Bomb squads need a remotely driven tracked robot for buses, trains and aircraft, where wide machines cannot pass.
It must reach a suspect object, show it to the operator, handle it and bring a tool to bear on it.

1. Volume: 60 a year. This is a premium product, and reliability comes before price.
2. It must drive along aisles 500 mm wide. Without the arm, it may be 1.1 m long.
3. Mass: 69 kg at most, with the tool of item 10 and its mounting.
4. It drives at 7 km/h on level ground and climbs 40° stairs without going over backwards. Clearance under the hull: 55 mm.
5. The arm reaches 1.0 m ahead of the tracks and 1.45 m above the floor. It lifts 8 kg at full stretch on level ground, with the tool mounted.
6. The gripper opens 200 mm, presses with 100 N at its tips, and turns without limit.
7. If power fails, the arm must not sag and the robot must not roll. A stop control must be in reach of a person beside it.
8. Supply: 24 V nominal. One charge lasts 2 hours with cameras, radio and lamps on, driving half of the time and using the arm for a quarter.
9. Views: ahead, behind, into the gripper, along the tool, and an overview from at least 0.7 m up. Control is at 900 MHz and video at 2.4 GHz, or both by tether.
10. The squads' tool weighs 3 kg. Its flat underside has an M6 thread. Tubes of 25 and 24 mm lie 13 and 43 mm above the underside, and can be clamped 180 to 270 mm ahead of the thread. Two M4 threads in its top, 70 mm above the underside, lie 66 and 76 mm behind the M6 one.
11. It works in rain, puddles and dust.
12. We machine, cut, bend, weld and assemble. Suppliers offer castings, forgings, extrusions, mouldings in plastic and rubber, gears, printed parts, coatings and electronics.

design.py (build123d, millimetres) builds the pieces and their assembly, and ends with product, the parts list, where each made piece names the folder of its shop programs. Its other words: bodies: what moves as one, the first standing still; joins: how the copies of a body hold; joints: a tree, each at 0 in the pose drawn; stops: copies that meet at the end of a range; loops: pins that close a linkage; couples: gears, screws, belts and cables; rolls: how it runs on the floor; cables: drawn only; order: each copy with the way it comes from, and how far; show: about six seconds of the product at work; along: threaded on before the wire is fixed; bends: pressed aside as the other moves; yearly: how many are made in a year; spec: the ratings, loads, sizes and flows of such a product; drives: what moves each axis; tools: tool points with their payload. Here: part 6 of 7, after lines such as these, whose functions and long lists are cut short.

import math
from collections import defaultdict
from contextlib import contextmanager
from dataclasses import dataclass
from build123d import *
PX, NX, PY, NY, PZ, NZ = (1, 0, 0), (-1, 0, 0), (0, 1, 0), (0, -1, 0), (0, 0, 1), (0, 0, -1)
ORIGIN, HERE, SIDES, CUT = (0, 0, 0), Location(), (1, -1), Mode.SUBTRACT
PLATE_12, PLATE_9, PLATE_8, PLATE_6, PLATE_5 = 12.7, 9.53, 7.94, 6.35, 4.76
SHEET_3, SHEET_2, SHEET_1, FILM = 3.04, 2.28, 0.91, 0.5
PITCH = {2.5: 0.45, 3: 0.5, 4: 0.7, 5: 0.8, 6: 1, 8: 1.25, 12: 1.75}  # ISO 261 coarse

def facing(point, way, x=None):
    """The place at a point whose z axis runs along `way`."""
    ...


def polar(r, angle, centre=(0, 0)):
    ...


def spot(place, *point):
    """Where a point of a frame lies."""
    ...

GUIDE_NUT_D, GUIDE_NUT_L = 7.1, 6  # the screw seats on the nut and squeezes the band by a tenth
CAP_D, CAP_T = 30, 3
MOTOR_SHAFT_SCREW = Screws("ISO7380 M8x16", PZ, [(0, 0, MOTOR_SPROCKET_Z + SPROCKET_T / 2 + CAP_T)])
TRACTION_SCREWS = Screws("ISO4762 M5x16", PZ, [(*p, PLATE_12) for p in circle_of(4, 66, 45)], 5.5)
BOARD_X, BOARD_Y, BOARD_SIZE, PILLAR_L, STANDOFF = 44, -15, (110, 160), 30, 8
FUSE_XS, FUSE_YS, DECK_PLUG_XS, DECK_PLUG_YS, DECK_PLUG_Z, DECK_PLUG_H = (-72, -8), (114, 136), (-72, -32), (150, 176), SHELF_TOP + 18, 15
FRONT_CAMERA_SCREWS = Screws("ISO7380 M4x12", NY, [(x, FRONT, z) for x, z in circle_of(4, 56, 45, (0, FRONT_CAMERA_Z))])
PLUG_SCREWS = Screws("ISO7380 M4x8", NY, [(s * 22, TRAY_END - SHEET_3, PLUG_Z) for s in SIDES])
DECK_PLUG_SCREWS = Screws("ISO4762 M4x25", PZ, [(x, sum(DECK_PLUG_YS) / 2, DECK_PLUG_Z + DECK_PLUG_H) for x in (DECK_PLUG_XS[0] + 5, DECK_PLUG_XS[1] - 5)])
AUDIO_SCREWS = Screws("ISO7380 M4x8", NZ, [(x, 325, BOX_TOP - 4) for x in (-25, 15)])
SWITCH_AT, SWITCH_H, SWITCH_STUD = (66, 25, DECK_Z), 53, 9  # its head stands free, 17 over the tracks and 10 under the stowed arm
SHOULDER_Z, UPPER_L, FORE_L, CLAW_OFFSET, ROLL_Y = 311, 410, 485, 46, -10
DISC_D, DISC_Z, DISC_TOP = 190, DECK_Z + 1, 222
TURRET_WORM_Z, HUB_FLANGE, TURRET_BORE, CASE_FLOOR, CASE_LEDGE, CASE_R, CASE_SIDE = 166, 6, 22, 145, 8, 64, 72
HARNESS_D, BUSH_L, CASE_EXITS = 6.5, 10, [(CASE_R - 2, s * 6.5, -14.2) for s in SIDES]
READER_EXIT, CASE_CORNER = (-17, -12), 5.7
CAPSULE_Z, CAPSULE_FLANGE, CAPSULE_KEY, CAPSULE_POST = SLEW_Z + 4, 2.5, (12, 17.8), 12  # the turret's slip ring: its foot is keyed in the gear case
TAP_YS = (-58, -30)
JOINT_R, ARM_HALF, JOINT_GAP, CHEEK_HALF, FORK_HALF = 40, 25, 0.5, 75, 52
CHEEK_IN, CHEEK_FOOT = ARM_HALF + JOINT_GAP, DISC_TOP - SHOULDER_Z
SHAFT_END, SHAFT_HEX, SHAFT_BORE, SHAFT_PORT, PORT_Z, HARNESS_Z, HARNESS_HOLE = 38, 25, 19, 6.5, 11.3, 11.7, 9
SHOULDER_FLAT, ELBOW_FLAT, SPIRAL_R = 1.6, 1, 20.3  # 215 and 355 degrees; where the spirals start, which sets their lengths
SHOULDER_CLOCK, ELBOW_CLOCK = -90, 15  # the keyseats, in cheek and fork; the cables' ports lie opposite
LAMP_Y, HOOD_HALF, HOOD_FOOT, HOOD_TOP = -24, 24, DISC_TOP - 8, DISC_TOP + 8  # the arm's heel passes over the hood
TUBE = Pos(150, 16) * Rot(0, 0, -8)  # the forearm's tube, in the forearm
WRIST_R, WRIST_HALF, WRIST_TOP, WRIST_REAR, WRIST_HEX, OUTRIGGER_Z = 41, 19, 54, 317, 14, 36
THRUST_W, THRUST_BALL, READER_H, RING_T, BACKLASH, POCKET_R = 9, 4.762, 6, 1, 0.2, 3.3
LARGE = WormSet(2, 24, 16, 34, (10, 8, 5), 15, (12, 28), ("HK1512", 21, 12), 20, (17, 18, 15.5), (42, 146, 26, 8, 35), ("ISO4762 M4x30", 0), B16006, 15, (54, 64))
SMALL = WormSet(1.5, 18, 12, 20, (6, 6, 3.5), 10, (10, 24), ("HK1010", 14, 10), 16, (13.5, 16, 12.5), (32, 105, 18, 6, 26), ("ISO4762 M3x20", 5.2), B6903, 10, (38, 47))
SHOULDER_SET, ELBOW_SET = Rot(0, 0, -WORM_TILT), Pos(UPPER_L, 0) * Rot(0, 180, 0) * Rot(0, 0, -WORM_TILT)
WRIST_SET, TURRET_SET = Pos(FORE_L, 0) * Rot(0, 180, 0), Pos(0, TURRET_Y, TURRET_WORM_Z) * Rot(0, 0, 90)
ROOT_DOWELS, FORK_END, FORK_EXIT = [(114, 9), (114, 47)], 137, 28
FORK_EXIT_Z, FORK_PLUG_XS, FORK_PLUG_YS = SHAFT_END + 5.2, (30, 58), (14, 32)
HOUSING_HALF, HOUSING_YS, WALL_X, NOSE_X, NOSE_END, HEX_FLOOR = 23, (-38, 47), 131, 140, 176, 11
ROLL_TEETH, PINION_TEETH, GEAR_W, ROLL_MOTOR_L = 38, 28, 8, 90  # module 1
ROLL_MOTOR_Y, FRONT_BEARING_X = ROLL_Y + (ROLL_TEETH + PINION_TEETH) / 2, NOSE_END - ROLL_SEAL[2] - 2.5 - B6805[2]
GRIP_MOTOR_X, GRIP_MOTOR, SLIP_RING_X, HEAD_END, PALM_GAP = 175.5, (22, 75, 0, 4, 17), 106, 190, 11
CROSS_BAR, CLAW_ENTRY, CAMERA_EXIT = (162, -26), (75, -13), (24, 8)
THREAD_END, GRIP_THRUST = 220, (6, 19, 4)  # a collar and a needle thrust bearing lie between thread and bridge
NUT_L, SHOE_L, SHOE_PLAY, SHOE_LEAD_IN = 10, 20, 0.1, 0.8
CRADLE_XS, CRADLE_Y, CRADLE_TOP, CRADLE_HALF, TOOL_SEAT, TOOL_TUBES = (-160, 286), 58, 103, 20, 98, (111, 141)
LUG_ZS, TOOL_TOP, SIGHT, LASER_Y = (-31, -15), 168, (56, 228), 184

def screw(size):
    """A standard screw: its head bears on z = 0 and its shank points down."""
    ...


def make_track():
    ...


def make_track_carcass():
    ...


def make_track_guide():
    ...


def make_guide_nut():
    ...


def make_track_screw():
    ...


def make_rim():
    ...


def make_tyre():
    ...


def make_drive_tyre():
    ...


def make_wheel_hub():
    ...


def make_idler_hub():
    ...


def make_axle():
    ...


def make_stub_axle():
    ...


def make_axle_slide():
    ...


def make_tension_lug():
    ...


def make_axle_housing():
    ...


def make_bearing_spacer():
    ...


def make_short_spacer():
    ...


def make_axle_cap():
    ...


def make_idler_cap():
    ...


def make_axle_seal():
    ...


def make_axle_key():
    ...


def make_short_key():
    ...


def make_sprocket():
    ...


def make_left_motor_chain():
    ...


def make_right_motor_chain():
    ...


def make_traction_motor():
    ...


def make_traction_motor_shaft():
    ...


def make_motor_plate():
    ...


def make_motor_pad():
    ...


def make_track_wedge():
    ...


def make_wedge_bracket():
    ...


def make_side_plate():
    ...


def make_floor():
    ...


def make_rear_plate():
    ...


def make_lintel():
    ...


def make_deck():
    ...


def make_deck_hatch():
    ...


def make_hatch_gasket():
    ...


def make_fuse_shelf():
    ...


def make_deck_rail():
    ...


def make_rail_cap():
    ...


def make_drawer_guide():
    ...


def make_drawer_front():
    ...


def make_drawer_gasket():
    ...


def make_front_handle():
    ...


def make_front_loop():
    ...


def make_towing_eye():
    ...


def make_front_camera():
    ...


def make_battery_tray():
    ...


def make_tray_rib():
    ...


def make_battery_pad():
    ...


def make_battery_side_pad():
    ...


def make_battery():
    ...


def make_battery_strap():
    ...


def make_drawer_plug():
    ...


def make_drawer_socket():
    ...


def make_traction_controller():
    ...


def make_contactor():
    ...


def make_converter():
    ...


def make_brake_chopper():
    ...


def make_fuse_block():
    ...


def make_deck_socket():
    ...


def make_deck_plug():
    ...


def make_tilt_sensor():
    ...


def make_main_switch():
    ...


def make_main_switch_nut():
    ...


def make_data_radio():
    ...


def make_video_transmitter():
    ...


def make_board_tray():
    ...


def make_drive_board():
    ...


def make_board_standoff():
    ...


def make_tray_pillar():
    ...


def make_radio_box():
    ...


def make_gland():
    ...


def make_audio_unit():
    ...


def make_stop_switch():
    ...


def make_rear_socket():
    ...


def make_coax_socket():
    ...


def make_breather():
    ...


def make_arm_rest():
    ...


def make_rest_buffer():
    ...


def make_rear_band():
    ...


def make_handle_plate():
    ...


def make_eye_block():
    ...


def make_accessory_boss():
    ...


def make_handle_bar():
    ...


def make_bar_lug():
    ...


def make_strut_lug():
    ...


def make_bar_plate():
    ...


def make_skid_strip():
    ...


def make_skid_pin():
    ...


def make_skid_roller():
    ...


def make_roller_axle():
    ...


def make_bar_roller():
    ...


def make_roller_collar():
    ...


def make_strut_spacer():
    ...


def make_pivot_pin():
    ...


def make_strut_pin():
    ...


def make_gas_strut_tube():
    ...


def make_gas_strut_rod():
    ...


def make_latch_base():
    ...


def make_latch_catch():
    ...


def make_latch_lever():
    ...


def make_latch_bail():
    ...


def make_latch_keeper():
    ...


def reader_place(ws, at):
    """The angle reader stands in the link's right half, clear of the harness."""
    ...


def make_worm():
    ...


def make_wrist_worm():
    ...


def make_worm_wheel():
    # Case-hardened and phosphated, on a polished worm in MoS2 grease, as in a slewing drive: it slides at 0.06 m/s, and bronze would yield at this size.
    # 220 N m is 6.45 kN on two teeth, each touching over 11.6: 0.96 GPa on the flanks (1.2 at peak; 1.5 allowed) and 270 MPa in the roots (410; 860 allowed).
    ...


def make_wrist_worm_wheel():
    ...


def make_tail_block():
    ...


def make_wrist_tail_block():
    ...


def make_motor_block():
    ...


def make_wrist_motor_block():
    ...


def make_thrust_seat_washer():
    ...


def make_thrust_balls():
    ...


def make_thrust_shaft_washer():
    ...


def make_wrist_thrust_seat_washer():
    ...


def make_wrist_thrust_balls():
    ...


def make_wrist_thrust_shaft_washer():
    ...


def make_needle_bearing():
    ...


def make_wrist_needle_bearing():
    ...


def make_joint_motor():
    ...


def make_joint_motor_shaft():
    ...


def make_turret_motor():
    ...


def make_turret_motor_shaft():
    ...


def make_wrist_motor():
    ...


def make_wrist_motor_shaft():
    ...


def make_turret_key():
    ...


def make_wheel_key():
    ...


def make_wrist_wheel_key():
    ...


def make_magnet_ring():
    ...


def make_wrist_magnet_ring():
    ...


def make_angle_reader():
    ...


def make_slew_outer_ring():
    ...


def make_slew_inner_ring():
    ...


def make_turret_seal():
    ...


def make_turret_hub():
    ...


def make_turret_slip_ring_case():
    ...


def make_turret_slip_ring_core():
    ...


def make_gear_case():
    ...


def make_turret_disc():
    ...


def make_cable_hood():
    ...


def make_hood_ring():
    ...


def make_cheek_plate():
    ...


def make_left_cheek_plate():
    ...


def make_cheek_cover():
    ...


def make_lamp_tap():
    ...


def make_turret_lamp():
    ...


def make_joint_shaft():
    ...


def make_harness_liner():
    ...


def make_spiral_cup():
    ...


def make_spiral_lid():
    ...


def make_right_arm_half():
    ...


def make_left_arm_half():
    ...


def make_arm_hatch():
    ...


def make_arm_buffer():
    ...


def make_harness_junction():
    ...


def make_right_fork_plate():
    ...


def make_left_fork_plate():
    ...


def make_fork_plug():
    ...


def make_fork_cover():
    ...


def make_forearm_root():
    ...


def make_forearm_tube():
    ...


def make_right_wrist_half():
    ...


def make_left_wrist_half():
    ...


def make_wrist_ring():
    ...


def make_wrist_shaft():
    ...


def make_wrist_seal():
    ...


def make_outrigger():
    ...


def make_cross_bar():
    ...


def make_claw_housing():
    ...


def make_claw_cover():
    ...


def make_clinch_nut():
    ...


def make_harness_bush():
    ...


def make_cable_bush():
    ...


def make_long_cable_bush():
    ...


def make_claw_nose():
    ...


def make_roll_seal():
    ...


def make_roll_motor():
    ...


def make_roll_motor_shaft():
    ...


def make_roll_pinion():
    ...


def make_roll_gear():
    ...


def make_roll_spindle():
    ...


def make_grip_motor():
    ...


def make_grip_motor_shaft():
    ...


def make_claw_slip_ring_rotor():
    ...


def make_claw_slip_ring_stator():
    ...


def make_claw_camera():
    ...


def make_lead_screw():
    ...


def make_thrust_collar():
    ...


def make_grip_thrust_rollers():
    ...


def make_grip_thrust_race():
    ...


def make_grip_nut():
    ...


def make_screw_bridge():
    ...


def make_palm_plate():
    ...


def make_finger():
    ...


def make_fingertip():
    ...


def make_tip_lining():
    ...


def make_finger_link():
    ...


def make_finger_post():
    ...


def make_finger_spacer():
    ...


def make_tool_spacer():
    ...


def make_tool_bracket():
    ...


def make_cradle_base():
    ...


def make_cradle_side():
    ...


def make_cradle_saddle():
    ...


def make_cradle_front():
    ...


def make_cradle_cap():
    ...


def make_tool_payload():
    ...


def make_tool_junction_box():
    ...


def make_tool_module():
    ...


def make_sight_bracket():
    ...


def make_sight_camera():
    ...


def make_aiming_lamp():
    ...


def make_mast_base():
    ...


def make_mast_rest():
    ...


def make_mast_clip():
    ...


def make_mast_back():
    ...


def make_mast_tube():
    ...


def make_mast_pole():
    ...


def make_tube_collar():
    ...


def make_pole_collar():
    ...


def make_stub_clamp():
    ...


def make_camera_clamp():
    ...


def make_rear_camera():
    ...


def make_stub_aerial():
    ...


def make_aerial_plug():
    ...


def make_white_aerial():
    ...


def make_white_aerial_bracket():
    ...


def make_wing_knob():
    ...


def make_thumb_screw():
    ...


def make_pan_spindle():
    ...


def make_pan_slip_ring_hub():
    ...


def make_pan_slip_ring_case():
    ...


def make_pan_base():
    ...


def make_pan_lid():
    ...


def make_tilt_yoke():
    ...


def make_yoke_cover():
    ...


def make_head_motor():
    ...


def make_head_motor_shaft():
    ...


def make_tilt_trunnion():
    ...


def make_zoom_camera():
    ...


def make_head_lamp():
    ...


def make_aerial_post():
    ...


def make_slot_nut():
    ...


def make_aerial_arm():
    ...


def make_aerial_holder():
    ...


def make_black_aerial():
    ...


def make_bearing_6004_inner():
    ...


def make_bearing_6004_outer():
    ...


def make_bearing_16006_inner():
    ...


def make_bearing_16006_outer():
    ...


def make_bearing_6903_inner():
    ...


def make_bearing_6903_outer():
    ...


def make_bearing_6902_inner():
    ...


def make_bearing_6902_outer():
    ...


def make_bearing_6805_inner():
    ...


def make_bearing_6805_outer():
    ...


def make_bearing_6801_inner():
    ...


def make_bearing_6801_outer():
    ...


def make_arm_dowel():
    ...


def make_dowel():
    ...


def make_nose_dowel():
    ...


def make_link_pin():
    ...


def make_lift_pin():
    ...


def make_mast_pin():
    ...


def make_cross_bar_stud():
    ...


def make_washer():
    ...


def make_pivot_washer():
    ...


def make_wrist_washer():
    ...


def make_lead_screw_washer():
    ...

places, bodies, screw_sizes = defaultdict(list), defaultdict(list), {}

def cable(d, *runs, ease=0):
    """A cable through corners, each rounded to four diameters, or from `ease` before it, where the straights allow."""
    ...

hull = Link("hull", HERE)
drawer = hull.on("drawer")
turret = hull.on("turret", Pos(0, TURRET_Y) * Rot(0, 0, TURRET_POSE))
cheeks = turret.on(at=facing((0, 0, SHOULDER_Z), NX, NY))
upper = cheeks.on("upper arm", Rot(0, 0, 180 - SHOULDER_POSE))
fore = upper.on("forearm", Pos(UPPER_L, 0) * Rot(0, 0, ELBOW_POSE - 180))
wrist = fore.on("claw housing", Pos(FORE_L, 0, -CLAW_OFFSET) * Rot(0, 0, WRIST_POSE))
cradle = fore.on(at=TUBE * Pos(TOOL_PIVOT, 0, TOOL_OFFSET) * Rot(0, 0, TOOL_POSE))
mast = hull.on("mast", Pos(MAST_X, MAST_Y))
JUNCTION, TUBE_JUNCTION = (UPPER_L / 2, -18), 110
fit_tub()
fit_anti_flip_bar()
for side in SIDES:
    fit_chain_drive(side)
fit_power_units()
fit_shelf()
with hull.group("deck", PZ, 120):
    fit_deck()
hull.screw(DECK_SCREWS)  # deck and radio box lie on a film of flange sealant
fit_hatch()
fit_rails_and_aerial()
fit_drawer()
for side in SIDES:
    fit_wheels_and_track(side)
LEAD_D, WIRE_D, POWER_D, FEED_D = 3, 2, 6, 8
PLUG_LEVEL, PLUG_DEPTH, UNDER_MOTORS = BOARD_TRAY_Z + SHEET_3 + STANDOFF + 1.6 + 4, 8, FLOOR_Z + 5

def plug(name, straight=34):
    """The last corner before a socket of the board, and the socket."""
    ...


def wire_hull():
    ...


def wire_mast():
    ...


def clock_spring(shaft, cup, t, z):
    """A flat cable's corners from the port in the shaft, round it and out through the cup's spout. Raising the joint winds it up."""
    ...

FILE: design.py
def wire_arm():
    motor_end = spot(TURRET_SET * LARGE.axis, 0, 0, LARGE.motor_face + 120)
    cable(5, hull.run(motor_end, *plug("turret", BOARD_X - BOARD_SIZE[0] / 2 + PLUG_DEPTH - motor_end.X)))
    stage, (y, z) = hull.on(at=TURRET_SET), READER_EXIT
    cable(WIRE_D, stage.run((8, LARGE.reader[1], z), (18, LARGE.reader[1], z), (36, y, z), (CASE_R + 10, y, z)), hull.run((17, -130, 147), (-20, -60, 150), (-20, -30, PLUG_LEVEL), *plug("turret reader", 17)))
    junction, tube = upper.on(at=Pos(*JUNCTION)), fore.on(at=TUBE * Pos(TUBE_JUNCTION, 0))
    for s, hand, (u, v, w) in zip(SIDES, ("right", "left"), CASE_EXITS[::-1]):
        z, out, tap, lamp, plug_y = s * HARNESS_Z, s * FORK_EXIT_Z, s * (CHEEK_HALF - 10), s * (CHEEK_IN + PLATE_12 / 2), sum(FORK_PLUG_YS) / 2
        shoulder = clock_spring(cheeks.on(at=Rot(0, 0, SHOULDER_CLOCK)), upper, SHOULDER_FLAT, z)
        elbow = clock_spring(fore.on(at=Rot(0, 0, ELBOW_CLOCK)), upper.on(at=facing((UPPER_L, 0, 0), PZ, NX)), ELBOW_FLAT, z)
        cable(HARNESS_D, hull.run(*plug(hand + " harness", 36)[::-1]), stage.run((u + 22, v, w), (36, v, w), (20, -s * 4.5, w), (CAPSULE_KEY[0] / 2, -s * 4.5, w)))
        cable(HARNESS_D, turret.run((-s * CAPSULE_POST / 2, 0, DISC_TOP), (-tap, 0, DISC_TOP)), cheeks.run((0, TAP_YS[0], tap)))
        cable(SHOULDER_FLAT, cheeks.run((0, TAP_YS[1], tap), (0, 0, tap), (0, 0, z)), shoulder, junction.run((-50, 0, z), (-20, 0, z)), ease=5)
        cable(ELBOW_FLAT, fore.run((FORK_PLUG_XS[0], plug_y, out), (0, 0, out), (0, 0, z)), elbow, junction.run((50, 0, z), (20, 0, z)), ease=5)
        cable(HARNESS_D, fore.run((FORK_PLUG_XS[1], FORK_EXIT, out), (152, FORK_EXIT, out)), tube.run((-56, 30, s * 5), (-20, 30, s * 5)))
        cable(LEAD_D, cheeks.run((JOINT_R - 8, LAMP_Y, lamp), (22.5, LAMP_Y, lamp), (22.5, LAMP_Y, tap), (14, -40, tap)))
    for s, at in ((-1, SHOULDER_SET), (1, ELBOW_SET)):
        end, reader = LARGE.motor_face + LARGE.motor[1], upper.on(at=reader_place(LARGE, at))
        cable(5, upper.on(at=at * LARGE.axis).run((17, 0, end - 4)), junction.run((s * 14, 9, 0)))
        cable(WIRE_D, reader.run((8, 0, 4)), upper.run(*[(UPPER_L / 2 + s * (UPPER_L / 2 - x), y, 13.5) for x, y in (polar(36, -105), polar(36, -70), (28, -22.5), (72, -22.5))]),
              junction.run((s * 20, 6, 16)))
    cable(4, tube.run((20, 44, 0), (34, 44, 0)), fore.run((WRIST_REAR - 8, SMALL.centre, 0), (FORE_L - SMALL.motor_face - SMALL.motor[1], SMALL.centre, 0)))
    cable(WIRE_D, tube.run((20, 22, 5), (45, 22, 24), (150, 16, 26)), fore.on(at=reader_place(SMALL, WRIST_SET)).run((6, 0, 19), (6, 0, READER_H)))
    cable(9, tube.run((6, 38, 9), (6, 38, 40)), fore.run((350, -6, 36), (440, 8, 48), (490, 26, 50)),
          wrist.run((50, -30, 98), (CLAW_ENTRY[0], -48, 78), (*CLAW_ENTRY, 44), (*CLAW_ENTRY, HOUSING_HALF - 3)))
    x, y = CLAW_ENTRY
    cable(LEAD_D, wrist.run((x - 20, y + 4, 2), (28, y + 4, 2), (28, ROLL_MOTOR_Y, 2), (WALL_X - ROLL_MOTOR_L, ROLL_MOTOR_Y, 2)))
    cable(WIRE_D, wrist.run((x + 20, y, -14.5), (SLIP_RING_X, y, -14.5)))
    cable(4, wrist.run((x - 20, y, -5), (*CAMERA_EXIT, -5), (*CAMERA_EXIT, -44), (70, 30, -50), (112, 20, -50)))
    box = -CRADLE_HALF - SHEET_3 - 9
    cable(4, tube.run((-10, 53, 0), (-10, 80, 0)), cradle.run((95, 60, box), (120, 60, box)))
    cable(4, cradle.run((120, 88, box), (0, 110, box), (-14, 190, -14), (-6, SIGHT[1], 0), (SIGHT[0] - 27, SIGHT[1], 0)))
    cable(LEAD_D, cradle.run((130, 96, box), (130, 120, box), (90, LASER_Y, box), (90, LASER_Y, -9.5)))
    cable(LEAD_D, cradle.run((120, 74, box), (-100, 74, box), (-134, 46, box), (-134, 46, 34), (-134, 71, 34)))


wire_hull()
wire_mast()
wire_arm()


# ---------------------------------------------------------------- Materials and bought units

AL6061, AL7075, AL5052, AL6063 = "aluminium 6061-T6", "aluminium 7075-T6", "aluminium 5052-H32", "aluminium 6063-T6"
S235, C45, CRMO, CASE_STEEL, BEARING_STEEL = "mild steel S235", "steel C45", "alloy steel 42CrMo4", "case-hardening steel 16MnCr5", "bearing steel 100Cr6"
STAINLESS, SS303, BRONZE, POM, NR = "stainless steel 304", "stainless steel 303", "phosphor bronze", "acetal (POM)", "rubber NR"
SPRING_STAINLESS = "stainless spring steel 301"
BLACK, PAINT = "black anodised", "#1d1e22 paint"
TRACTION_MOTOR = "brushless planetary gear motor 80 mm, 24 V 400 W, 20 to 1, 195 rpm, 17 N m, with spring brake and Hall encoder"
JOINT_MOTOR = "reinforced planetary gear motor 42 mm, 24 V 150 W, 169 to 1, 42 rpm, 21.5 N m, with spring brake 24 V 3 W"
TURRET_MOTOR = "planetary gear motor 42 mm, 24 V 70 W, 74 to 1, 85 rpm, 5.6 N m"
WRIST_MOTOR = "reinforced planetary gear motor 32 mm, 24 V 60 W, 166 to 1, 47 rpm, 7.5 N m, with spring brake 24 V 2 W"
ROLL_MOTOR = "planetary gear motor 32 mm, 24 V 25 W, 411 to 1, 20 rpm, 8 N m, with encoder"
GRIP_GEARMOTOR = "planetary gear motor 22 mm, 24 V 35 W, 104 to 1, 100 rpm, 2.2 N m, with encoder"
HEAD_MOTOR = "worm gear motor 24 V 4 W, 10 rpm, 1 N m, 46 x 32, hexagon shaft, with encoder"
SLEW_BEARING = "bolted crossed roller bearing 55 x 120 x 15 with plain holes, static 29.5 kN"
TURRET_SLIP_RING = "flanged capsule slip ring 22 mm, 4 x 10 A, 4 x 5 A, 11 x 2 A and two video pairs"
DRAW_LATCH = "over-centre draw latch 100 x 44 with sprung wire bail and safety catch, stainless, 900 N"
THRUST_51102, THRUST_51100 = "thrust ball bearing 51102, 15 x 28 x 9", "thrust ball bearing 51100, 10 x 24 x 9"
NEEDLE_THRUST = "needle thrust bearing AXK 0619 with two washers AS 0619, 6 x 19 x 4, static 15 kN"
GAS_STRUT = "self-extending gas damper with welded eyes 8/18, stroke 90, length 228, 50 N, damped to 1200 N at 0.2 m/s in compression"


def thread(d, start, end, male=False, pitch=None):
    return {"male": male, "d": d, "pitch": pitch or PITCH[d], "from": list(start), "to": list(end)}


def tapped(screws, grip):
    """The threads of a bought unit that these screws reach through so much material."""
    way = Vector(screws.way)
    return [thread(screws.d, p - way * grip, p - way * (screws.length + 4 * PITCH[screws.d])) for p in screws.seats]


def copies(piece, shape):
    return [place * shape for place in places[piece]]


if __name__ == "__main__":
    assembly = Compound(children=[
        *copies("Track", make_track()),  # Track
        *copies("Track carcass", make_track_carcass()),  # Track carcass
        *copies("Track guide", make_track_guide()),  # Track guide
        *copies("Guide nut", make_guide_nut()),  # Guide nut
        *copies("Track screw", make_track_screw()),  # Track screw
        *copies("Rim", make_rim()),  # Rim
        *copies("Tyre", make_tyre()),  # Tyre
        *copies("Drive tyre", make_drive_tyre()),  # Drive tyre
        *copies("Wheel hub", make_wheel_hub()),  # Wheel hub
        *copies("Idler hub", make_idler_hub()),  # Idler hub
        *copies("Axle", make_axle()),  # Axle
        *copies("Stub axle", make_stub_axle()),  # Stub axle
        *copies("Axle slide", make_axle_slide()),  # Axle slide
        *copies("Tension lug", make_tension_lug()),  # Tension lug
        *copies("Axle housing", make_axle_housing()),  # Axle housing
        *copies("Bearing spacer", make_bearing_spacer()),  # Bearing spacer
        *copies("Short spacer", make_short_spacer()),  # Short spacer
        *copies("Axle cap", make_axle_cap()),  # Axle cap
        *copies("Idler cap", make_idler_cap()),  # Idler cap
        *copies("Axle seal", make_axle_seal()),  # Axle seal
        *copies("Axle key", make_axle_key()),  # Axle key
        *copies("Short key", make_short_key()),  # Short key
        *copies("Sprocket", make_sprocket()),  # Sprocket
        *copies("Left motor chain", make_left_motor_chain()),  # Left motor chain
        *copies("Right motor chain", make_right_motor_chain()),  # Right motor chain
        *copies("Traction motor", make_traction_motor()),  # Traction motor
        *copies("Traction motor shaft", make_traction_motor_shaft()),  # Traction motor shaft
        *copies("Motor plate", make_motor_plate()),  # Motor plate
        *copies("Motor pad", make_motor_pad()),  # Motor pad
        *copies("Track wedge", make_track_wedge()),  # Track wedge
        *copies("Wedge bracket", make_wedge_bracket()),  # Wedge bracket
        *copies("Side plate", make_side_plate()),  # Side plate
        *copies("Floor", make_floor()),  # Floor
        *copies("Rear plate", make_rear_plate()),  # Rear plate
        *copies("Lintel", make_lintel()),  # Lintel
        *copies("Deck", make_deck()),  # Deck
        *copies("Deck hatch", make_deck_hatch()),  # Deck hatch
        *copies("Hatch gasket", make_hatch_gasket()),  # Hatch gasket
        *copies("Fuse shelf", make_fuse_shelf()),  # Fuse shelf
        *copies("Deck rail", make_deck_rail()),  # Deck rail
        *copies("Rail cap", make_rail_cap()),  # Rail cap
        *copies("Drawer guide", make_drawer_guide()),  # Drawer guide
        *copies("Drawer front", make_drawer_front()),  # Drawer front
        *copies("Drawer gasket", make_drawer_gasket()),  # Drawer gasket
        *copies("Front handle", make_front_handle()),  # Front handle
        *copies("Front loop", make_front_loop()),  # Front loop
        *copies("Towing eye", make_towing_eye()),  # Towing eye
        *copies("Front camera", make_front_camera()),  # Front camera
        *copies("Battery tray", make_battery_tray()),  # Battery tray
        *copies("Tray rib", make_tray_rib()),  # Tray rib
        *copies("Battery", make_battery()),  # Battery
        *copies("Battery strap", make_battery_strap()),  # Battery strap
        *copies("Battery pad", make_battery_pad()),  # Battery pad
        *copies("Battery side pad", make_battery_side_pad()),  # Battery side pad
        *copies("Drawer plug", make_drawer_plug()),  # Drawer plug
        *copies("Drawer socket", make_drawer_socket()),  # Drawer socket
        *copies("Traction controller", make_traction_controller()),  # Traction controller
        *copies("Contactor", make_contactor()),  # Contactor
        *copies("Converter", make_converter()),  # Converter
        *copies("Brake chopper", make_brake_chopper()),  # Brake chopper
        *copies("Fuse block", make_fuse_block()),  # Fuse block
        *copies("Deck socket", make_deck_socket()),  # Deck socket
        *copies("Deck plug", make_deck_plug()),  # Deck plug
        *copies("Tilt sensor", make_tilt_sensor()),  # Tilt sensor
        *copies("Data radio", make_data_radio()),  # Data radio
        *copies("Video transmitter", make_video_transmitter()),  # Video transmitter
        *copies("Board tray", make_board_tray()),  # Board tray
        *copies("Drive board", make_drive_board()),  # Drive board
        *copies("Board standoff", make_board_standoff()),  # Board standoff
        *copies("Tray pillar", make_tray_pillar()),  # Tray pillar
        *copies("Radio box", make_radio_box()),  # Radio box
        *copies("Gland", make_gland()),  # Gland
        *copies("Audio unit", make_audio_unit()),  # Audio unit
        *copies("Stop switch", make_stop_switch()),  # Stop switch
        *copies("Main switch", make_main_switch()),  # Main switch
        *copies("Main switch nut", make_main_switch_nut()),  # Main switch nut
        *copies("Rear socket", make_rear_socket()),  # Rear socket
        *copies("Coax socket", make_coax_socket()),  # Coax socket
        *copies("Breather", make_breather()),  # Breather
        *copies("Arm rest", make_arm_rest()),  # Arm rest
        *copies("Rest buffer", make_rest_buffer()),  # Rest buffer
        *copies("Rear band", make_rear_band()),  # Rear band
        *copies("Handle plate", make_handle_plate()),  # Handle plate
        *copies("Eye block", make_eye_block()),  # Eye block
        *copies("Accessory boss", make_accessory_boss()),  # Accessory boss
        *copies("Handle bar", make_handle_bar()),  # Handle bar
        *copies("Bar lug", make_bar_lug()),  # Bar lug
        *copies("Strut lug", make_strut_lug()),  # Strut lug
        *copies("Bar plate", make_bar_plate()),  # Bar plate
        *copies("Skid pin", make_skid_pin()),  # Skid pin
        *copies("Skid strip", make_skid_strip()),  # Skid strip
        *copies("Skid roller", make_skid_roller()),  # Skid roller
        *copies("Roller axle", make_roller_axle()),  # Roller axle
        *copies("Bar roller", make_bar_roller()),  # Bar roller
        *copies("Roller collar", make_roller_collar()),  # Roller collar
        *copies("Strut spacer", make_strut_spacer()),  # Strut spacer
        *copies("Pivot pin", make_pivot_pin()),  # Pivot pin
        *copies("Strut pin", make_strut_pin()),  # Strut pin
        *copies("Gas strut tube", make_gas_strut_tube()),  # Gas strut tube
        *copies("Gas strut rod", make_gas_strut_rod()),  # Gas strut rod
        *copies("Latch base", make_latch_base()),  # Latch base
        *copies("Latch lever", make_latch_lever()),  # Latch lever
        *copies("Latch bail", make_latch_bail()),  # Latch bail
        *copies("Latch catch", make_latch_catch()),  # Latch catch
        *copies("Latch keeper", make_latch_keeper()),  # Latch keeper
        *copies("Worm", make_worm()),  # Worm
        *copies("Wrist worm", make_wrist_worm()),  # Wrist worm
        *copies("Worm wheel", make_worm_wheel()),  # Worm wheel
        *copies("Wrist worm wheel", make_wrist_worm_wheel()),  # Wrist worm wheel
        *copies("Tail block", make_tail_block()),  # Tail block
        *copies("Wrist tail block", make_wrist_tail_block()),  # Wrist tail block
        *copies("Motor block", make_motor_block()),  # Motor block
        *copies("Wrist motor block", make_wrist_motor_block()),  # Wrist motor block
        *copies("Thrust seat washer", make_thrust_seat_washer()),  # Thrust seat washer
        *copies("Thrust balls", make_thrust_balls()),  # Thrust balls
        *copies("Thrust shaft washer", make_thrust_shaft_washer()),  # Thrust shaft washer
        *copies("Wrist thrust seat washer", make_wrist_thrust_seat_washer()),  # Wrist thrust seat washer
        *copies("Wrist thrust balls", make_wrist_thrust_balls()),  # Wrist thrust balls
        *copies("Wrist thrust shaft washer", make_wrist_thrust_shaft_washer()),  # Wrist thrust shaft washer
        *copies("Needle bearing", make_needle_bearing()),  # Needle bearing
        *copies("Wrist needle bearing", make_wrist_needle_bearing()),  # Wrist needle bearing
        *copies("Joint motor", make_joint_motor()),  # Joint motor
        *copies("Joint motor shaft", make_joint_motor_shaft()),  # Joint motor shaft
        *copies("Turret motor", make_turret_motor()),  # Turret motor
        *copies("Turret motor shaft", make_turret_motor_shaft()),  # Turret motor shaft
        *copies("Wrist motor", make_wrist_motor()),  # Wrist motor
        *copies("Wrist motor shaft", make_wrist_motor_shaft()),  # Wrist motor shaft
        *copies("Turret key", make_turret_key()),  # Turret key
        *copies("Wheel key", make_wheel_key()),  # Wheel key
        *copies("Wrist wheel key", make_wrist_wheel_key()),  # Wrist wheel key
        *copies("Magnet ring", make_magnet_ring()),  # Magnet ring
        *copies("Wrist magnet ring", make_wrist_magnet_ring()),  # Wrist magnet ring
        *copies("Angle reader", make_angle_reader()),  # Angle reader
        *copies("Slew outer ring", make_slew_outer_ring()),  # Slew outer ring
        *copies("Slew inner ring", make_slew_inner_ring()),  # Slew inner ring
        *copies("Turret seal", make_turret_seal()),  # Turret seal
        *copies("Turret hub", make_turret_hub()),  # Turret hub
        *copies("Turret slip ring case", make_turret_slip_ring_case()),  # Turret slip ring case
        *copies("Turret slip ring core", make_turret_slip_ring_core()),  # Turret slip ring core
        *copies("Gear case", make_gear_case()),  # Gear case
        *copies("Turret disc", make_turret_disc()),  # Turret disc
        *copies("Cable hood", make_cable_hood()),  # Cable hood
        *copies("Hood ring", make_hood_ring()),  # Hood ring
        *copies("Cheek plate", make_cheek_plate()),  # Cheek plate
        *copies("Left cheek plate", make_left_cheek_plate()),  # Left cheek plate
        *copies("Cheek cover", make_cheek_cover()),  # Cheek cover
        *copies("Lamp tap", make_lamp_tap()),  # Lamp tap
        *copies("Turret lamp", make_turret_lamp()),  # Turret lamp
        *copies("Joint shaft", make_joint_shaft()),  # Joint shaft
        *copies("Harness liner", make_harness_liner()),  # Harness liner
        *copies("Spiral cup", make_spiral_cup()),  # Spiral cup
        *copies("Spiral lid", make_spiral_lid()),  # Spiral lid
        *copies("Right arm half", make_right_arm_half()),  # Right arm half
        *copies("Left arm half", make_left_arm_half()),  # Left arm half
        *copies("Arm hatch", make_arm_hatch()),  # Arm hatch
        *copies("Arm buffer", make_arm_buffer()),  # Arm buffer
        *copies("Harness junction", make_harness_junction()),  # Harness junction
        *copies("Right fork plate", make_right_fork_plate()),  # Right fork plate
        *copies("Left fork plate", make_left_fork_plate()),  # Left fork plate
        *copies("Fork cover", make_fork_cover()),  # Fork cover
        *copies("Fork plug", make_fork_plug()),  # Fork plug
        *copies("Forearm root", make_forearm_root()),  # Forearm root
        *copies("Forearm tube", make_forearm_tube()),  # Forearm tube
        *copies("Right wrist half", make_right_wrist_half()),  # Right wrist half
        *copies("Left wrist half", make_left_wrist_half()),  # Left wrist half
        *copies("Wrist ring", make_wrist_ring()),  # Wrist ring
        *copies("Wrist shaft", make_wrist_shaft()),  # Wrist shaft
        *copies("Wrist seal", make_wrist_seal()),  # Wrist seal
        *copies("Outrigger", make_outrigger()),  # Outrigger
        *copies("Cross bar", make_cross_bar()),  # Cross bar
        *copies("Claw housing", make_claw_housing()),  # Claw housing
        *copies("Claw cover", make_claw_cover()),  # Claw cover
        *copies("Clinch nut", make_clinch_nut()),  # Clinch nut
        *copies("Cable bush", make_cable_bush()),  # Cable bush
        *copies("Long cable bush", make_long_cable_bush()),  # Long cable bush
        *copies("Harness bush", make_harness_bush()),  # Harness bush
        *copies("Claw nose", make_claw_nose()),  # Claw nose
        *copies("Roll seal", make_roll_seal()),  # Roll seal
        *copies("Roll motor", make_roll_motor()),  # Roll motor
        *copies("Roll motor shaft", make_roll_motor_shaft()),  # Roll motor shaft
        *copies("Roll pinion", make_roll_pinion()),  # Roll pinion
        *copies("Roll gear", make_roll_gear()),  # Roll gear
        *copies("Roll spindle", make_roll_spindle()),  # Roll spindle
        *copies("Grip motor", make_grip_motor()),  # Grip motor
        *copies("Grip motor shaft", make_grip_motor_shaft()),  # Grip motor shaft

        *copies("Claw slip ring rotor", make_claw_slip_ring_rotor()),  # Claw slip ring rotor
        *copies("Claw slip ring stator", make_claw_slip_ring_stator()),  # Claw slip ring stator
        *copies("Claw camera", make_claw_camera()),  # Claw camera
        *copies("Lead screw", make_lead_screw()),  # Lead screw
        *copies("Thrust collar", make_thrust_collar()),  # Thrust collar
        *copies("Grip thrust rollers", make_grip_thrust_rollers()),  # Grip thrust rollers
        *copies("Grip thrust race", make_grip_thrust_race()),  # Grip thrust race
        *copies("Grip nut", make_grip_nut()),  # Grip nut
        *copies("Screw bridge", make_screw_bridge()),  # Screw bridge
        *copies("Palm plate", make_palm_plate()),  # Palm plate
        *copies("Finger", make_finger()),  # Finger
        *copies("Fingertip", make_fingertip()),  # Fingertip
        *copies("Tip lining", make_tip_lining()),  # Tip lining
        *copies("Finger link", make_finger_link()),  # Finger link
        *copies("Finger post", make_finger_post()),  # Finger post
        *copies("Finger spacer", make_finger_spacer()),  # Finger spacer
        *copies("Tool spacer", make_tool_spacer()),  # Tool spacer
        *copies("Tool bracket", make_tool_bracket()),  # Tool bracket
        *copies("Cradle base", make_cradle_base()),  # Cradle base
        *copies("Cradle side", make_cradle_side()),  # Cradle side
        *copies("Cradle saddle", make_cradle_saddle()),  # Cradle saddle
        *copies("Cradle front", make_cradle_front()),  # Cradle front
        *copies("Cradle cap", make_cradle_cap()),  # Cradle cap
        *copies("Tool payload", make_tool_payload()),  # Tool payload
        *copies("Tool junction box", make_tool_junction_box()),  # Tool junction box
        *copies("Tool module", make_tool_module()),  # Tool module
        *copies("Sight bracket", make_sight_bracket()),  # Sight bracket
        *copies("Sight camera", make_sight_camera()),  # Sight camera
        *copies("Aiming lamp", make_aiming_lamp()),  # Aiming lamp
        *copies("Mast base", make_mast_base()),  # Mast base
        *copies("Mast rest", make_mast_rest()),  # Mast rest
        *copies("Mast clip", make_mast_clip()),  # Mast clip
        *copies("Mast back", make_mast_back()),  # Mast back
        *copies("Mast tube", make_mast_tube()),  # Mast tube
        *copies("Mast pole", make_mast_pole()),  # Mast pole
        *copies("Tube collar", make_tube_collar()),  # Tube collar
        *copies("Pole collar", make_pole_collar()),  # Pole collar
        *copies("Stub clamp", make_stub_clamp()),  # Stub clamp
        *copies("Camera clamp", make_camera_clamp()),  # Camera clamp
        *copies("Rear camera", make_rear_camera()),  # Rear camera
        *copies("Stub aerial", make_stub_aerial()),  # Stub aerial
        *copies("Aerial plug", make_aerial_plug()),  # Aerial plug
        *copies("White aerial", make_white_aerial()),  # White aerial
        *copies("White aerial bracket", make_white_aerial_bracket()),  # White aerial bracket
        *copies("Wing knob", make_wing_knob()),  # Wing knob
        *copies("Thumb screw", make_thumb_screw()),  # Thumb screw
        *copies("Pan spindle", make_pan_spindle()),  # Pan spindle
        *copies("Pan slip ring hub", make_pan_slip_ring_hub()),  # Pan slip ring hub
        *copies("Pan slip ring case", make_pan_slip_ring_case()),  # Pan slip ring case
        *copies("Pan base", make_pan_base()),  # Pan base
        *copies("Pan lid", make_pan_lid()),  # Pan lid
        *copies("Tilt yoke", make_tilt_yoke()),  # Tilt yoke
        *copies("Yoke cover", make_yoke_cover()),  # Yoke cover
        *copies("Head motor", make_head_motor()),  # Head motor
        *copies("Head motor shaft", make_head_motor_shaft()),  # Head motor shaft
        *copies("Tilt trunnion", make_tilt_trunnion()),  # Tilt trunnion
        *copies("Zoom camera", make_zoom_camera()),  # Zoom camera
        *copies("Head lamp", make_head_lamp()),  # Head lamp
        *copies("Aerial post", make_aerial_post()),  # Aerial post
        *copies("Slot nut", make_slot_nut()),  # Slot nut
        *copies("Aerial arm", make_aerial_arm()),  # Aerial arm
        *copies("Aerial holder", make_aerial_holder()),  # Aerial holder
        *copies("Black aerial", make_black_aerial()),  # Black aerial
        *copies("Bearing 6004 inner", make_bearing_6004_inner()),  # Bearing 6004 inner
        *copies("Bearing 6004 outer", make_bearing_6004_outer()),  # Bearing 6004 outer
        *copies("Bearing 16006 inner", make_bearing_16006_inner()),  # Bearing 16006 inner
        *copies("Bearing 16006 outer", make_bearing_16006_outer()),  # Bearing 16006 outer
        *copies("Bearing 6903 inner", make_bearing_6903_inner()),  # Bearing 6903 inner
        *copies("Bearing 6903 outer", make_bearing_6903_outer()),  # Bearing 6903 outer
        *copies("Bearing 6902 inner", make_bearing_6902_inner()),  # Bearing 6902 inner
        *copies("Bearing 6902 outer", make_bearing_6902_outer()),  # Bearing 6902 outer
        *copies("Bearing 6805 inner", make_bearing_6805_inner()),  # Bearing 6805 inner
        *copies("Bearing 6805 outer", make_bearing_6805_outer()),  # Bearing 6805 outer
        *copies("Bearing 6801 inner", make_bearing_6801_inner()),  # Bearing 6801 inner
        *copies("Bearing 6801 outer", make_bearing_6801_outer()),  # Bearing 6801 outer
        *copies("Arm dowel", make_arm_dowel()),  # Arm dowel
        *copies("Dowel", make_dowel()),  # Dowel
        *copies("Nose dowel", make_nose_dowel()),  # Nose dowel
        *copies("Link pin", make_link_pin()),  # Link pin
        *copies("Lift pin", make_lift_pin()),  # Lift pin
        *copies("Mast pin", make_mast_pin()),  # Mast pin
        *copies("Cross bar stud", make_cross_bar_stud()),  # Cross bar stud
        *copies("Washer", make_washer()),  # Washer
        *copies("Pivot washer", make_pivot_washer()),  # Pivot washer
        *copies("Wrist washer", make_wrist_washer()),  # Wrist washer
        *copies("Lead screw washer", make_lead_screw_washer()),  # Lead screw washer
        *copies("Button screw M3x12", screw("ISO7380 M3x12")),  # Button screw M3x12
        *copies("Button screw M3x16", screw("ISO7380 M3x16")),  # Button screw M3x16
        *copies("Button screw M3x25", screw("ISO7380 M3x25")),  # Button screw M3x25
        *copies("Button screw M3x3", screw("ISO7380 M3x3")),  # Button screw M3x3
        *copies("Button screw M3x4", screw("ISO7380 M3x4")),  # Button screw M3x4
        *copies("Button screw M3x6", screw("ISO7380 M3x6")),  # Button screw M3x6
        *copies("Button screw M3x8", screw("ISO7380 M3x8")),  # Button screw M3x8
        *copies("Button screw M4x10", screw("ISO7380 M4x10")),  # Button screw M4x10
        *copies("Button screw M4x12", screw("ISO7380 M4x12")),  # Button screw M4x12
        *copies("Button screw M4x6", screw("ISO7380 M4x6")),  # Button screw M4x6
        *copies("Button screw M4x8", screw("ISO7380 M4x8")),  # Button screw M4x8
        *copies("Button screw M5x20", screw("ISO7380 M5x20")),  # Button screw M5x20
        *copies("Button screw M6x12", screw("ISO7380 M6x12")),  # Button screw M6x12
        *copies("Button screw M6x16", screw("ISO7380 M6x16")),  # Button screw M6x16
        *copies("Button screw M6x20", screw("ISO7380 M6x20")),  # Button screw M6x20
        *copies("Button screw M8x12", screw("ISO7380 M8x12")),  # Button screw M8x12
        *copies("Button screw M8x16", screw("ISO7380 M8x16")),  # Button screw M8x16
        *copies("Button screw M8x20", screw("ISO7380 M8x20")),  # Button screw M8x20
        *copies("Cap screw M2.5x16", screw("ISO4762 M2.5x16")),  # Cap screw M2.5x16
        *copies("Cap screw M3x10", screw("ISO4762 M3x10")),  # Cap screw M3x10
        *copies("Cap screw M3x20", screw("ISO4762 M3x20")),  # Cap screw M3x20
        *copies("Cap screw M3x35", screw("ISO4762 M3x35")),  # Cap screw M3x35
        *copies("Cap screw M3x50", screw("ISO4762 M3x50")),  # Cap screw M3x50
        *copies("Cap screw M4x16", screw("ISO4762 M4x16")),  # Cap screw M4x16
        *copies("Cap screw M4x25", screw("ISO4762 M4x25")),  # Cap screw M4x25
        *copies("Cap screw M4x30", screw("ISO4762 M4x30")),  # Cap screw M4x30
        *copies("Cap screw M4x8", screw("ISO4762 M4x8")),  # Cap screw M4x8
        *copies("Cap screw M5x14", screw("ISO4762 M5x14")),  # Cap screw M5x14
        *copies("Cap screw M5x16", screw("ISO4762 M5x16")),  # Cap screw M5x16
        *copies("Cap screw M5x20", screw("ISO4762 M5x20")),  # Cap screw M5x20
        *copies("Cap screw M5x25", screw("ISO4762 M5x25")),  # Cap screw M5x25
        *copies("Cap screw M5x35", screw("ISO4762 M5x35")),  # Cap screw M5x35
        *copies("Cap screw M6x20", screw("ISO4762 M6x20")),  # Cap screw M6x20
        *copies("Cap screw M6x25", screw("ISO4762 M6x25")),  # Cap screw M6x25
        *copies("Cap screw M6x40", screw("ISO4762 M6x40")),  # Cap screw M6x40
        *copies("Cap screw M6x50", screw("ISO4762 M6x50")),  # Cap screw M6x50
        *copies("Countersunk screw M3x10", screw("ISO10642 M3x10")),  # Countersunk screw M3x10
        *copies("Countersunk screw M3x12", screw("ISO10642 M3x12")),  # Countersunk screw M3x12
        *copies("Countersunk screw M3x14", screw("ISO10642 M3x14")),  # Countersunk screw M3x14
        *copies("Countersunk screw M4x12", screw("ISO10642 M4x12")),  # Countersunk screw M4x12
        *copies("Countersunk screw M4x16", screw("ISO10642 M4x16")),  # Countersunk screw M4x16
        *copies("Countersunk screw M4x20", screw("ISO10642 M4x20")),  # Countersunk screw M4x20
        *copies("Countersunk screw M4x25", screw("ISO10642 M4x25")),  # Countersunk screw M4x25
        *copies("Countersunk screw M5x16", screw("ISO10642 M5x16")),  # Countersunk screw M5x16
        *copies("Countersunk screw M5x45", screw("ISO10642 M5x45")),  # Countersunk screw M5x45
        *copies("Hexagon bolt M12x70", screw("ISO4017 M12x70")),  # Hexagon bolt M12x70
        *copies("Hexagon bolt M6x12", screw("ISO4017 M6x12")),  # Hexagon bolt M6x12
        *copies("Hexagon bolt M6x20", screw("ISO4017 M6x20")),  # Hexagon bolt M6x20
        *copies("Hexagon bolt M8x12", screw("ISO4017 M8x12")),  # Hexagon bolt M8x12
        *copies("Hexagon bolt M8x16", screw("ISO4017 M8x16")),  # Hexagon bolt M8x16
    ])

MADE = [  # name, material, finish
    ("Track", NR, "#3a3a3a rubber"),
    ("Track guide", S235, "black paint"),
    ("Rim", "PA6-GF30", "#232427 plastic"),
    ("Tyre", NR, "#55585c rubber"),
    ("Drive tyre", NR, "#55585c rubber"),
    ("Wheel hub", AL6061, BLACK),
    ("Idler hub", AL6061, BLACK),
    ("Axle", CRMO, "steel"),
    ("Stub axle", CRMO, "nickel"),
    ("Axle slide", AL6061, BLACK),
    ("Tension lug", AL6061, BLACK),
    ("Axle housing", AL6061, BLACK),
    ("Bearing spacer", AL6061, "aluminium"),
    ("Short spacer", AL6061, "aluminium"),
    ("Axle cap", SS303, "stainless steel"),
    ("Idler cap", SS303, "stainless steel"),
    ("Motor plate", AL6061, "aluminium"),
    ("Motor pad", AL5052, PAINT),
    ("Track wedge", POM, "black plastic"),
    ("Wedge bracket", AL6061, BLACK),
    ("Side plate", AL5052, PAINT),
    ("Floor", AL5052, PAINT),
    ("Rear plate", AL5052, PAINT),
    ("Lintel", AL5052, PAINT),
    ("Deck", AL6061, BLACK),
    ("Deck hatch", AL6061, BLACK),
    ("Hatch gasket", "foam", "black rubber"),
    ("Fuse shelf", AL5052, "aluminium"),
    ("Deck rail", AL6063, "aluminium"),
    ("Rail cap", AL5052, BLACK),
    ("Drawer guide", POM, "white plastic"),
    ("Drawer front", AL6061, BLACK),
    ("Drawer gasket", "foam", "black rubber"),
    ("Front handle", AL6061, BLACK),
    ("Battery tray", AL5052, "aluminium"),
    ("Tray rib", AL5052, "aluminium"),
    ("Battery strap", STAINLESS, "stainless steel"),
    ("Battery pad", "foam", "black rubber"),
    ("Battery side pad", "foam", "black rubber"),
    ("Board tray", AL5052, "aluminium"),
    ("Drive board", "FR4", "green plastic"),
    ("Radio box", AL6061, BLACK),
    ("Arm rest", AL6061, BLACK),
    ("Rear band", AL6061, BLACK),
    ("Handle plate", AL6061, BLACK),
    ("Eye block", AL6061, BLACK),
    ("Accessory boss", AL6061, BLACK),
    ("Handle bar", AL6061, BLACK),
    ("Bar lug", AL6061, BLACK),
    ("Strut lug", AL6061, BLACK),
    ("Bar plate", AL6061, BLACK),
    ("Skid pin", SS303, "stainless steel"),
    ("Skid strip", AL6061, BLACK),
    ("Skid roller", POM, "#cfcac0 plastic"),
    ("Roller axle", SS303, "stainless steel"),
    ("Bar roller", POM, "#cfcac0 plastic"),
    ("Roller collar", POM, "black plastic"),
    ("Strut spacer", POM, "black plastic"),
    ("Worm", CASE_STEEL, "polished steel"),
    ("Wrist worm", CASE_STEEL, "polished steel"),
    ("Worm wheel", CASE_STEEL, "dark grey steel"),
    ("Wrist worm wheel", CASE_STEEL, "dark grey steel"),
    ("Tail block", AL7075, "aluminium"),
    ("Wrist tail block", AL7075, "aluminium"),
    ("Motor block", AL7075, "aluminium"),
    ("Wrist motor block", AL7075, "aluminium"),
    ("Turret hub", CRMO, "steel"),
    ("Gear case", AL6061, "aluminium"),
    ("Turret disc", AL6061, BLACK),
    ("Cable hood", AL6061, "aluminium"),
    ("Cheek plate", AL7075, BLACK),
    ("Left cheek plate", AL7075, BLACK),
    ("Cheek cover", AL6061, BLACK),
    ("Joint shaft", CRMO, "steel"),
    ("Spiral cup", "PA12", "white plastic"),
    ("Spiral lid", "PET", "white plastic"),
    ("Right arm half", AL6061, BLACK),
    ("Left arm half", AL6061, BLACK),
    ("Arm hatch", AL5052, BLACK),
    ("Right fork plate", AL7075, BLACK),
    ("Left fork plate", AL7075, BLACK),
    ("Fork cover", AL5052, BLACK),
    ("Forearm root", AL6061, BLACK),
    ("Forearm tube", AL6063, "grey anodised"),
    ("Right wrist half", AL6061, BLACK),
    ("Left wrist half", AL6061, BLACK),
    ("Wrist ring", STAINLESS, "polished stainless steel"),
    ("Wrist shaft", CRMO, "nickel"),
    ("Outrigger", AL6061, BLACK),
    ("Cross bar", AL6061, BLACK),
    ("Claw housing", AL7075, BLACK),
    ("Claw cover", AL5052, BLACK),
    ("Claw nose", AL6061, BLACK),
    ("Roll pinion", CRMO, "steel"),
    ("Roll gear", CRMO, "steel"),
    ("Roll spindle", SS303, "stainless steel"),
    ("Lead screw", SS303, "stainless steel", {"threads": [thread(8, (0, 0, HEAD_END), (0, 0, THREAD_END), True)]}),
    ("Grip nut", BRONZE, "bronze", {"threads": [thread(8, (-NUT_L / 2, 0, 0), (NUT_L / 2, 0, 0))]}),
    ("Thrust collar", SS303, "stainless steel"),
    ("Screw bridge", BRONZE, "bronze"),
    ("Palm plate", AL7075, BLACK),
    ("Finger", AL7075, BLACK),
    ("Fingertip", AL6061, "gold anodised"),
    ("Tip lining", "rubber NBR", "black rubber"),
    ("Finger link", STAINLESS, "stainless steel"),
    ("Finger post", SS303, "stainless steel"),
    ("Finger spacer", POM, "black plastic"),
    ("Tool spacer", AL6061, "aluminium"),
    ("Tool bracket", AL6061, BLACK),
    ("Cradle base", AL6061, BLACK),
    ("Cradle side", AL6061, BLACK),
    ("Cradle saddle", POM, "black plastic"),
    ("Cradle front", AL6061, BLACK),
    ("Cradle cap", AL6061, BLACK),
    ("Sight bracket", AL6061, BLACK),
    ("Mast base", AL6061, BLACK),
    ("Mast rest", AL6061, BLACK),
    ("Mast back", AL6061, BLACK),
    ("Mast tube", AL6063, BLACK),
    ("Mast pole", AL6063, BLACK),
    ("Tube collar", AL6061, BLACK),
    ("Pole collar", AL6061, BLACK),
    ("Stub clamp", AL6061, BLACK),
    ("Camera clamp", AL6061, BLACK),
    ("White aerial bracket", AL6061, BLACK),
    ("Pan spindle", AL7075, "aluminium"),
    ("Pan base", AL6061, BLACK),
    ("Pan lid", AL6061, BLACK),
    ("Tilt yoke", AL6061, BLACK),
    ("Yoke cover", AL5052, BLACK),
    ("Tilt trunnion", AL7075, BLACK),
    ("Aerial post", AL6061, BLACK),
    ("Aerial arm", AL6061, BLACK),
    ("Aerial holder", AL6061, BLACK),
]
BOUGHT = {
    "Guide nut": {"bought": "self-clinching standoff M5 x 6, threaded through", "material": "steel", "finish": "zinc steel", "grams": 1, "threads": [thread(5, ORIGIN, (0, 0, GUIDE_NUT_L))]},
    "Track carcass": {"bought": "endless woven aramid belt carcass 70 x 0.9, 1805 long, 15 kN", "material": "fabric", "finish": "black fabric", "grams": 130},
    "Track screw": {"bought": "flanged button screw M5x6, flange 16", "material": STAINLESS, "finish": "stainless steel", "grams": 3, "threads": [thread(5, ORIGIN, (0, 0, -6), True)]},
    "Axle seal": {"bought": "radial shaft seal 28 x 42 x 7, DIN 3760", "material": "rubber NBR", "finish": "black rubber", "grams": 10},
    "Axle key": {"bought": "parallel key DIN 6885 A 6 x 6 x 28", "material": C45, "finish": "steel", "grams": 7},
    "Short key": {"bought": "parallel key DIN 6885 B 6 x 6 x 14", "material": C45, "finish": "steel", "grams": 4},
    "Sprocket": {"bought": "sprocket 06B-1, 15 teeth, short hub, bore 20 with keyway 6", "material": C45, "finish": "steel", "grams": 85},
    "Left motor chain": {"bought": "roller chain 06B-1, 36 links", "material": "steel", "finish": "grey steel", "grams": 137},
    "Right motor chain": {"bought": "roller chain 06B-1, 54 links", "material": "steel", "finish": "grey steel", "grams": 215},
    "Traction motor": {"bought": TRACTION_MOTOR, "material": "steel", "finish": "black paint", "grams": 2500, "threads": tapped(TRACTION_SCREWS, PLATE_12 - TRACTION_SCREWS.sink)},
    "Traction motor shaft": {"bought": TRACTION_MOTOR, "material": "steel", "finish": "steel", "grams": 100, "threads": tapped(MOTOR_SHAFT_SCREW, CAP_T + 0.5)},
    "Front loop": {"bought": "shoulder eye bolt M6 x 12, eye 22", "material": STAINLESS, "finish": "stainless steel", "grams": 24, "threads": [thread(6, ORIGIN, (0, 0, -12), True)]},
    "Towing eye": {"bought": "shoulder eye bolt M8 x 9, eye 19", "material": STAINLESS, "finish": "stainless steel", "grams": 34, "threads": [thread(8, ORIGIN, (0, 0, -9), True)]},
    "Front camera": {"bought": "sealed infrared colour camera 12 V 2 W, panel mount", "material": "aluminium", "finish": "grey steel", "grams": 90, "threads": tapped(FRONT_CAMERA_SCREWS, PLATE_6)},
    "Battery": {"bought": "lithium-ion battery pack 25.2 V 10 Ah, 7S2P, 40 A continuous, with protection board and thermistor, for parallel use and a 29.4 V 4 A charger", "material": "ABS", "finish": "dark grey plastic", "grams": 1400},
    "Drawer plug": {"bought": "blind-mate drawer plug, 2 x 75 A and 4 signal contacts, with twin terminals and 60 A fuse", "material": "PBT-GF30", "finish": "black plastic", "grams": 30, "threads": tapped(PLUG_SCREWS, SHEET_3)},
    "Drawer socket": {"bought": "blind-mate drawer socket, 2 x 75 A and 4 signal contacts", "material": "PBT-GF30", "finish": "black plastic", "grams": 45},
    "Traction controller": {"bought": "two-channel brushless motor controller 24 V, 2 x 60 A, with brake outputs, enable input and low-voltage current limit", "material": "aluminium", "finish": "aluminium", "grams": 350},
    "Contactor": {"bought": "sealed contactor 24 V 80 A", "material": "PBT-GF30", "finish": "black plastic", "grams": 120},
    "Converter": {"bought": "potted wide-input DC converter, 9 to 36 V in, 12 V 5 A out", "material": "aluminium", "finish": "aluminium", "grams": 70},
    "Brake chopper": {"bought": "shunt regulator 30 V with 1 ohm brake resistor, 900 W peak, 80 W on a metal floor", "material": "aluminium", "finish": "aluminium", "grams": 120},
    "Fuse block": {"bought": "four-way blade fuse block 32 V with separate feeds and return bar, fuses 25 A, 7.5 A, 5 A and 2 A", "material": "PBT-GF30", "finish": "black plastic", "grams": 60},
    "Deck socket": {"bought": "keyed power socket, 2 x 75 A and 10 signal contacts", "material": "PBT-GF30", "finish": "black plastic", "grams": 45, "threads": tapped(DECK_PLUG_SCREWS, DECK_PLUG_H)},
    "Deck plug": {"bought": "keyed power plug with side outlet, 2 x 75 A and 10 signal contacts", "material": "PBT-GF30", "finish": "black plastic", "grams": 35},
    "Tilt sensor": {"bought": "potted two-axis inclinometer 24 V, RS-485", "material": "PBT-GF30", "finish": "black plastic", "grams": 20},
    "Data radio": {"bought": "data radio 900 MHz, 12 V 4 W, with tether modem", "material": "aluminium", "finish": "aluminium", "grams": 70},
    "Video transmitter": {"bought": "video transmitter 2.4 GHz, 12 V 6 W, with five-way video switch", "material": "aluminium", "finish": "aluminium", "grams": 70},
    "Board standoff": {"bought": "hexagon standoff M3, male and female, 8 long", "material": "brass", "finish": "nickel", "grams": 2, "threads": [thread(3, ORIGIN, (0, 0, -4), True), thread(3, (0, 0, STANDOFF), (0, 0, 1.5))]},
    "Tray pillar": {"bought": "hexagon standoff M4, male and female, 30 long", "material": "brass", "finish": "nickel", "grams": 10, "threads": [thread(4, ORIGIN, (0, 0, -8), True), thread(4, (0, 0, PILLAR_L), (0, 0, PILLAR_L - 8.5))]},
    "Gland": {"bought": "cable gland M12 x 1.5, low form", "material": "PA6", "finish": "black plastic", "grams": 5, "threads": [thread(12, ORIGIN, (0, 0, -6), True, 1.5)]},
    "Audio unit": {"bought": "sealed speaker and microphone with amplifier, 12 V 3 W", "material": "ABS", "finish": "black plastic", "grams": 90, "threads": tapped(AUDIO_SCREWS, 4)},
    "Stop switch": {"bought": "sealed latching stop switch with 40 mm mushroom, two break contacts 24 V 3 A, M12 x 1.5", "material": "PA6", "finish": "red plastic", "grams": 50, "threads": [thread(12, ORIGIN, (0, 0, -SWITCH_STUD), True, 1.5)]},
    "Main switch": {"bought": "sealed rotary battery isolator switch 32 V 75 A, M30 x 1.5", "material": "PA6", "finish": "black plastic", "grams": 60, "threads": [thread(30, ORIGIN, (0, 0, -18), True, 1.5)]},
    "Main switch nut": {"bought": "lock nut M30 x 1.5", "material": "PA6", "finish": "black plastic", "grams": 3, "threads": [thread(30, ORIGIN, (0, 0, 5), pitch=1.5)]},
    "Rear socket": {"bought": "sealed circular panel socket M12 x 1.5, 8 poles, 6 A", "material": "brass", "finish": "nickel", "grams": 18, "threads": [thread(12, ORIGIN, (0, 0, -12), True, 1.5)]},
    "Coax socket": {"bought": "sealed coaxial panel socket 75 ohm, M8 x 1", "material": "brass", "finish": "brass", "grams": 5, "threads": [thread(8, ORIGIN, (0, 0, -6), True, 1)]},
    "Breather": {"bought": "screw-in membrane breather M12 x 1.5", "material": "PA6", "finish": "black plastic", "grams": 3, "threads": [thread(12, ORIGIN, (0, 0, -9.5), True, 1.5)]},
    "Rest buffer": {"bought": "rubber buffer 38 x 16 with M6 stud", "material": NR, "finish": "black rubber", "grams": 28, "threads": [thread(6, ORIGIN, (0, 0, -12), True)]},
    "Mast clip": {"bought": "rubber snap-in clip for a 30 mm tube, with M6 stud", "material": NR, "finish": "black rubber", "grams": 18, "threads": [thread(6, ORIGIN, (0, 0, -12), True)]},
    "Pivot pin": {"bought": "ISO2338 8x40"},
    "Strut pin": {"bought": "ISO2338 8x32"},
    "Gas strut tube": {"bought": GAS_STRUT, "material": S235, "finish": "black paint", "grams": 98},
    "Gas strut rod": {"bought": GAS_STRUT, "material": C45, "finish": "chrome", "grams": 68},
    "Latch base": {"bought": DRAW_LATCH, "material": STAINLESS, "finish": "stainless steel", "grams": 45},
    "Latch lever": {"bought": DRAW_LATCH, "material": STAINLESS, "finish": "stainless steel", "grams": 30},
    "Latch bail": {"bought": DRAW_LATCH, "material": SPRING_STAINLESS, "finish": "stainless steel", "grams": 7, "flexible": True},
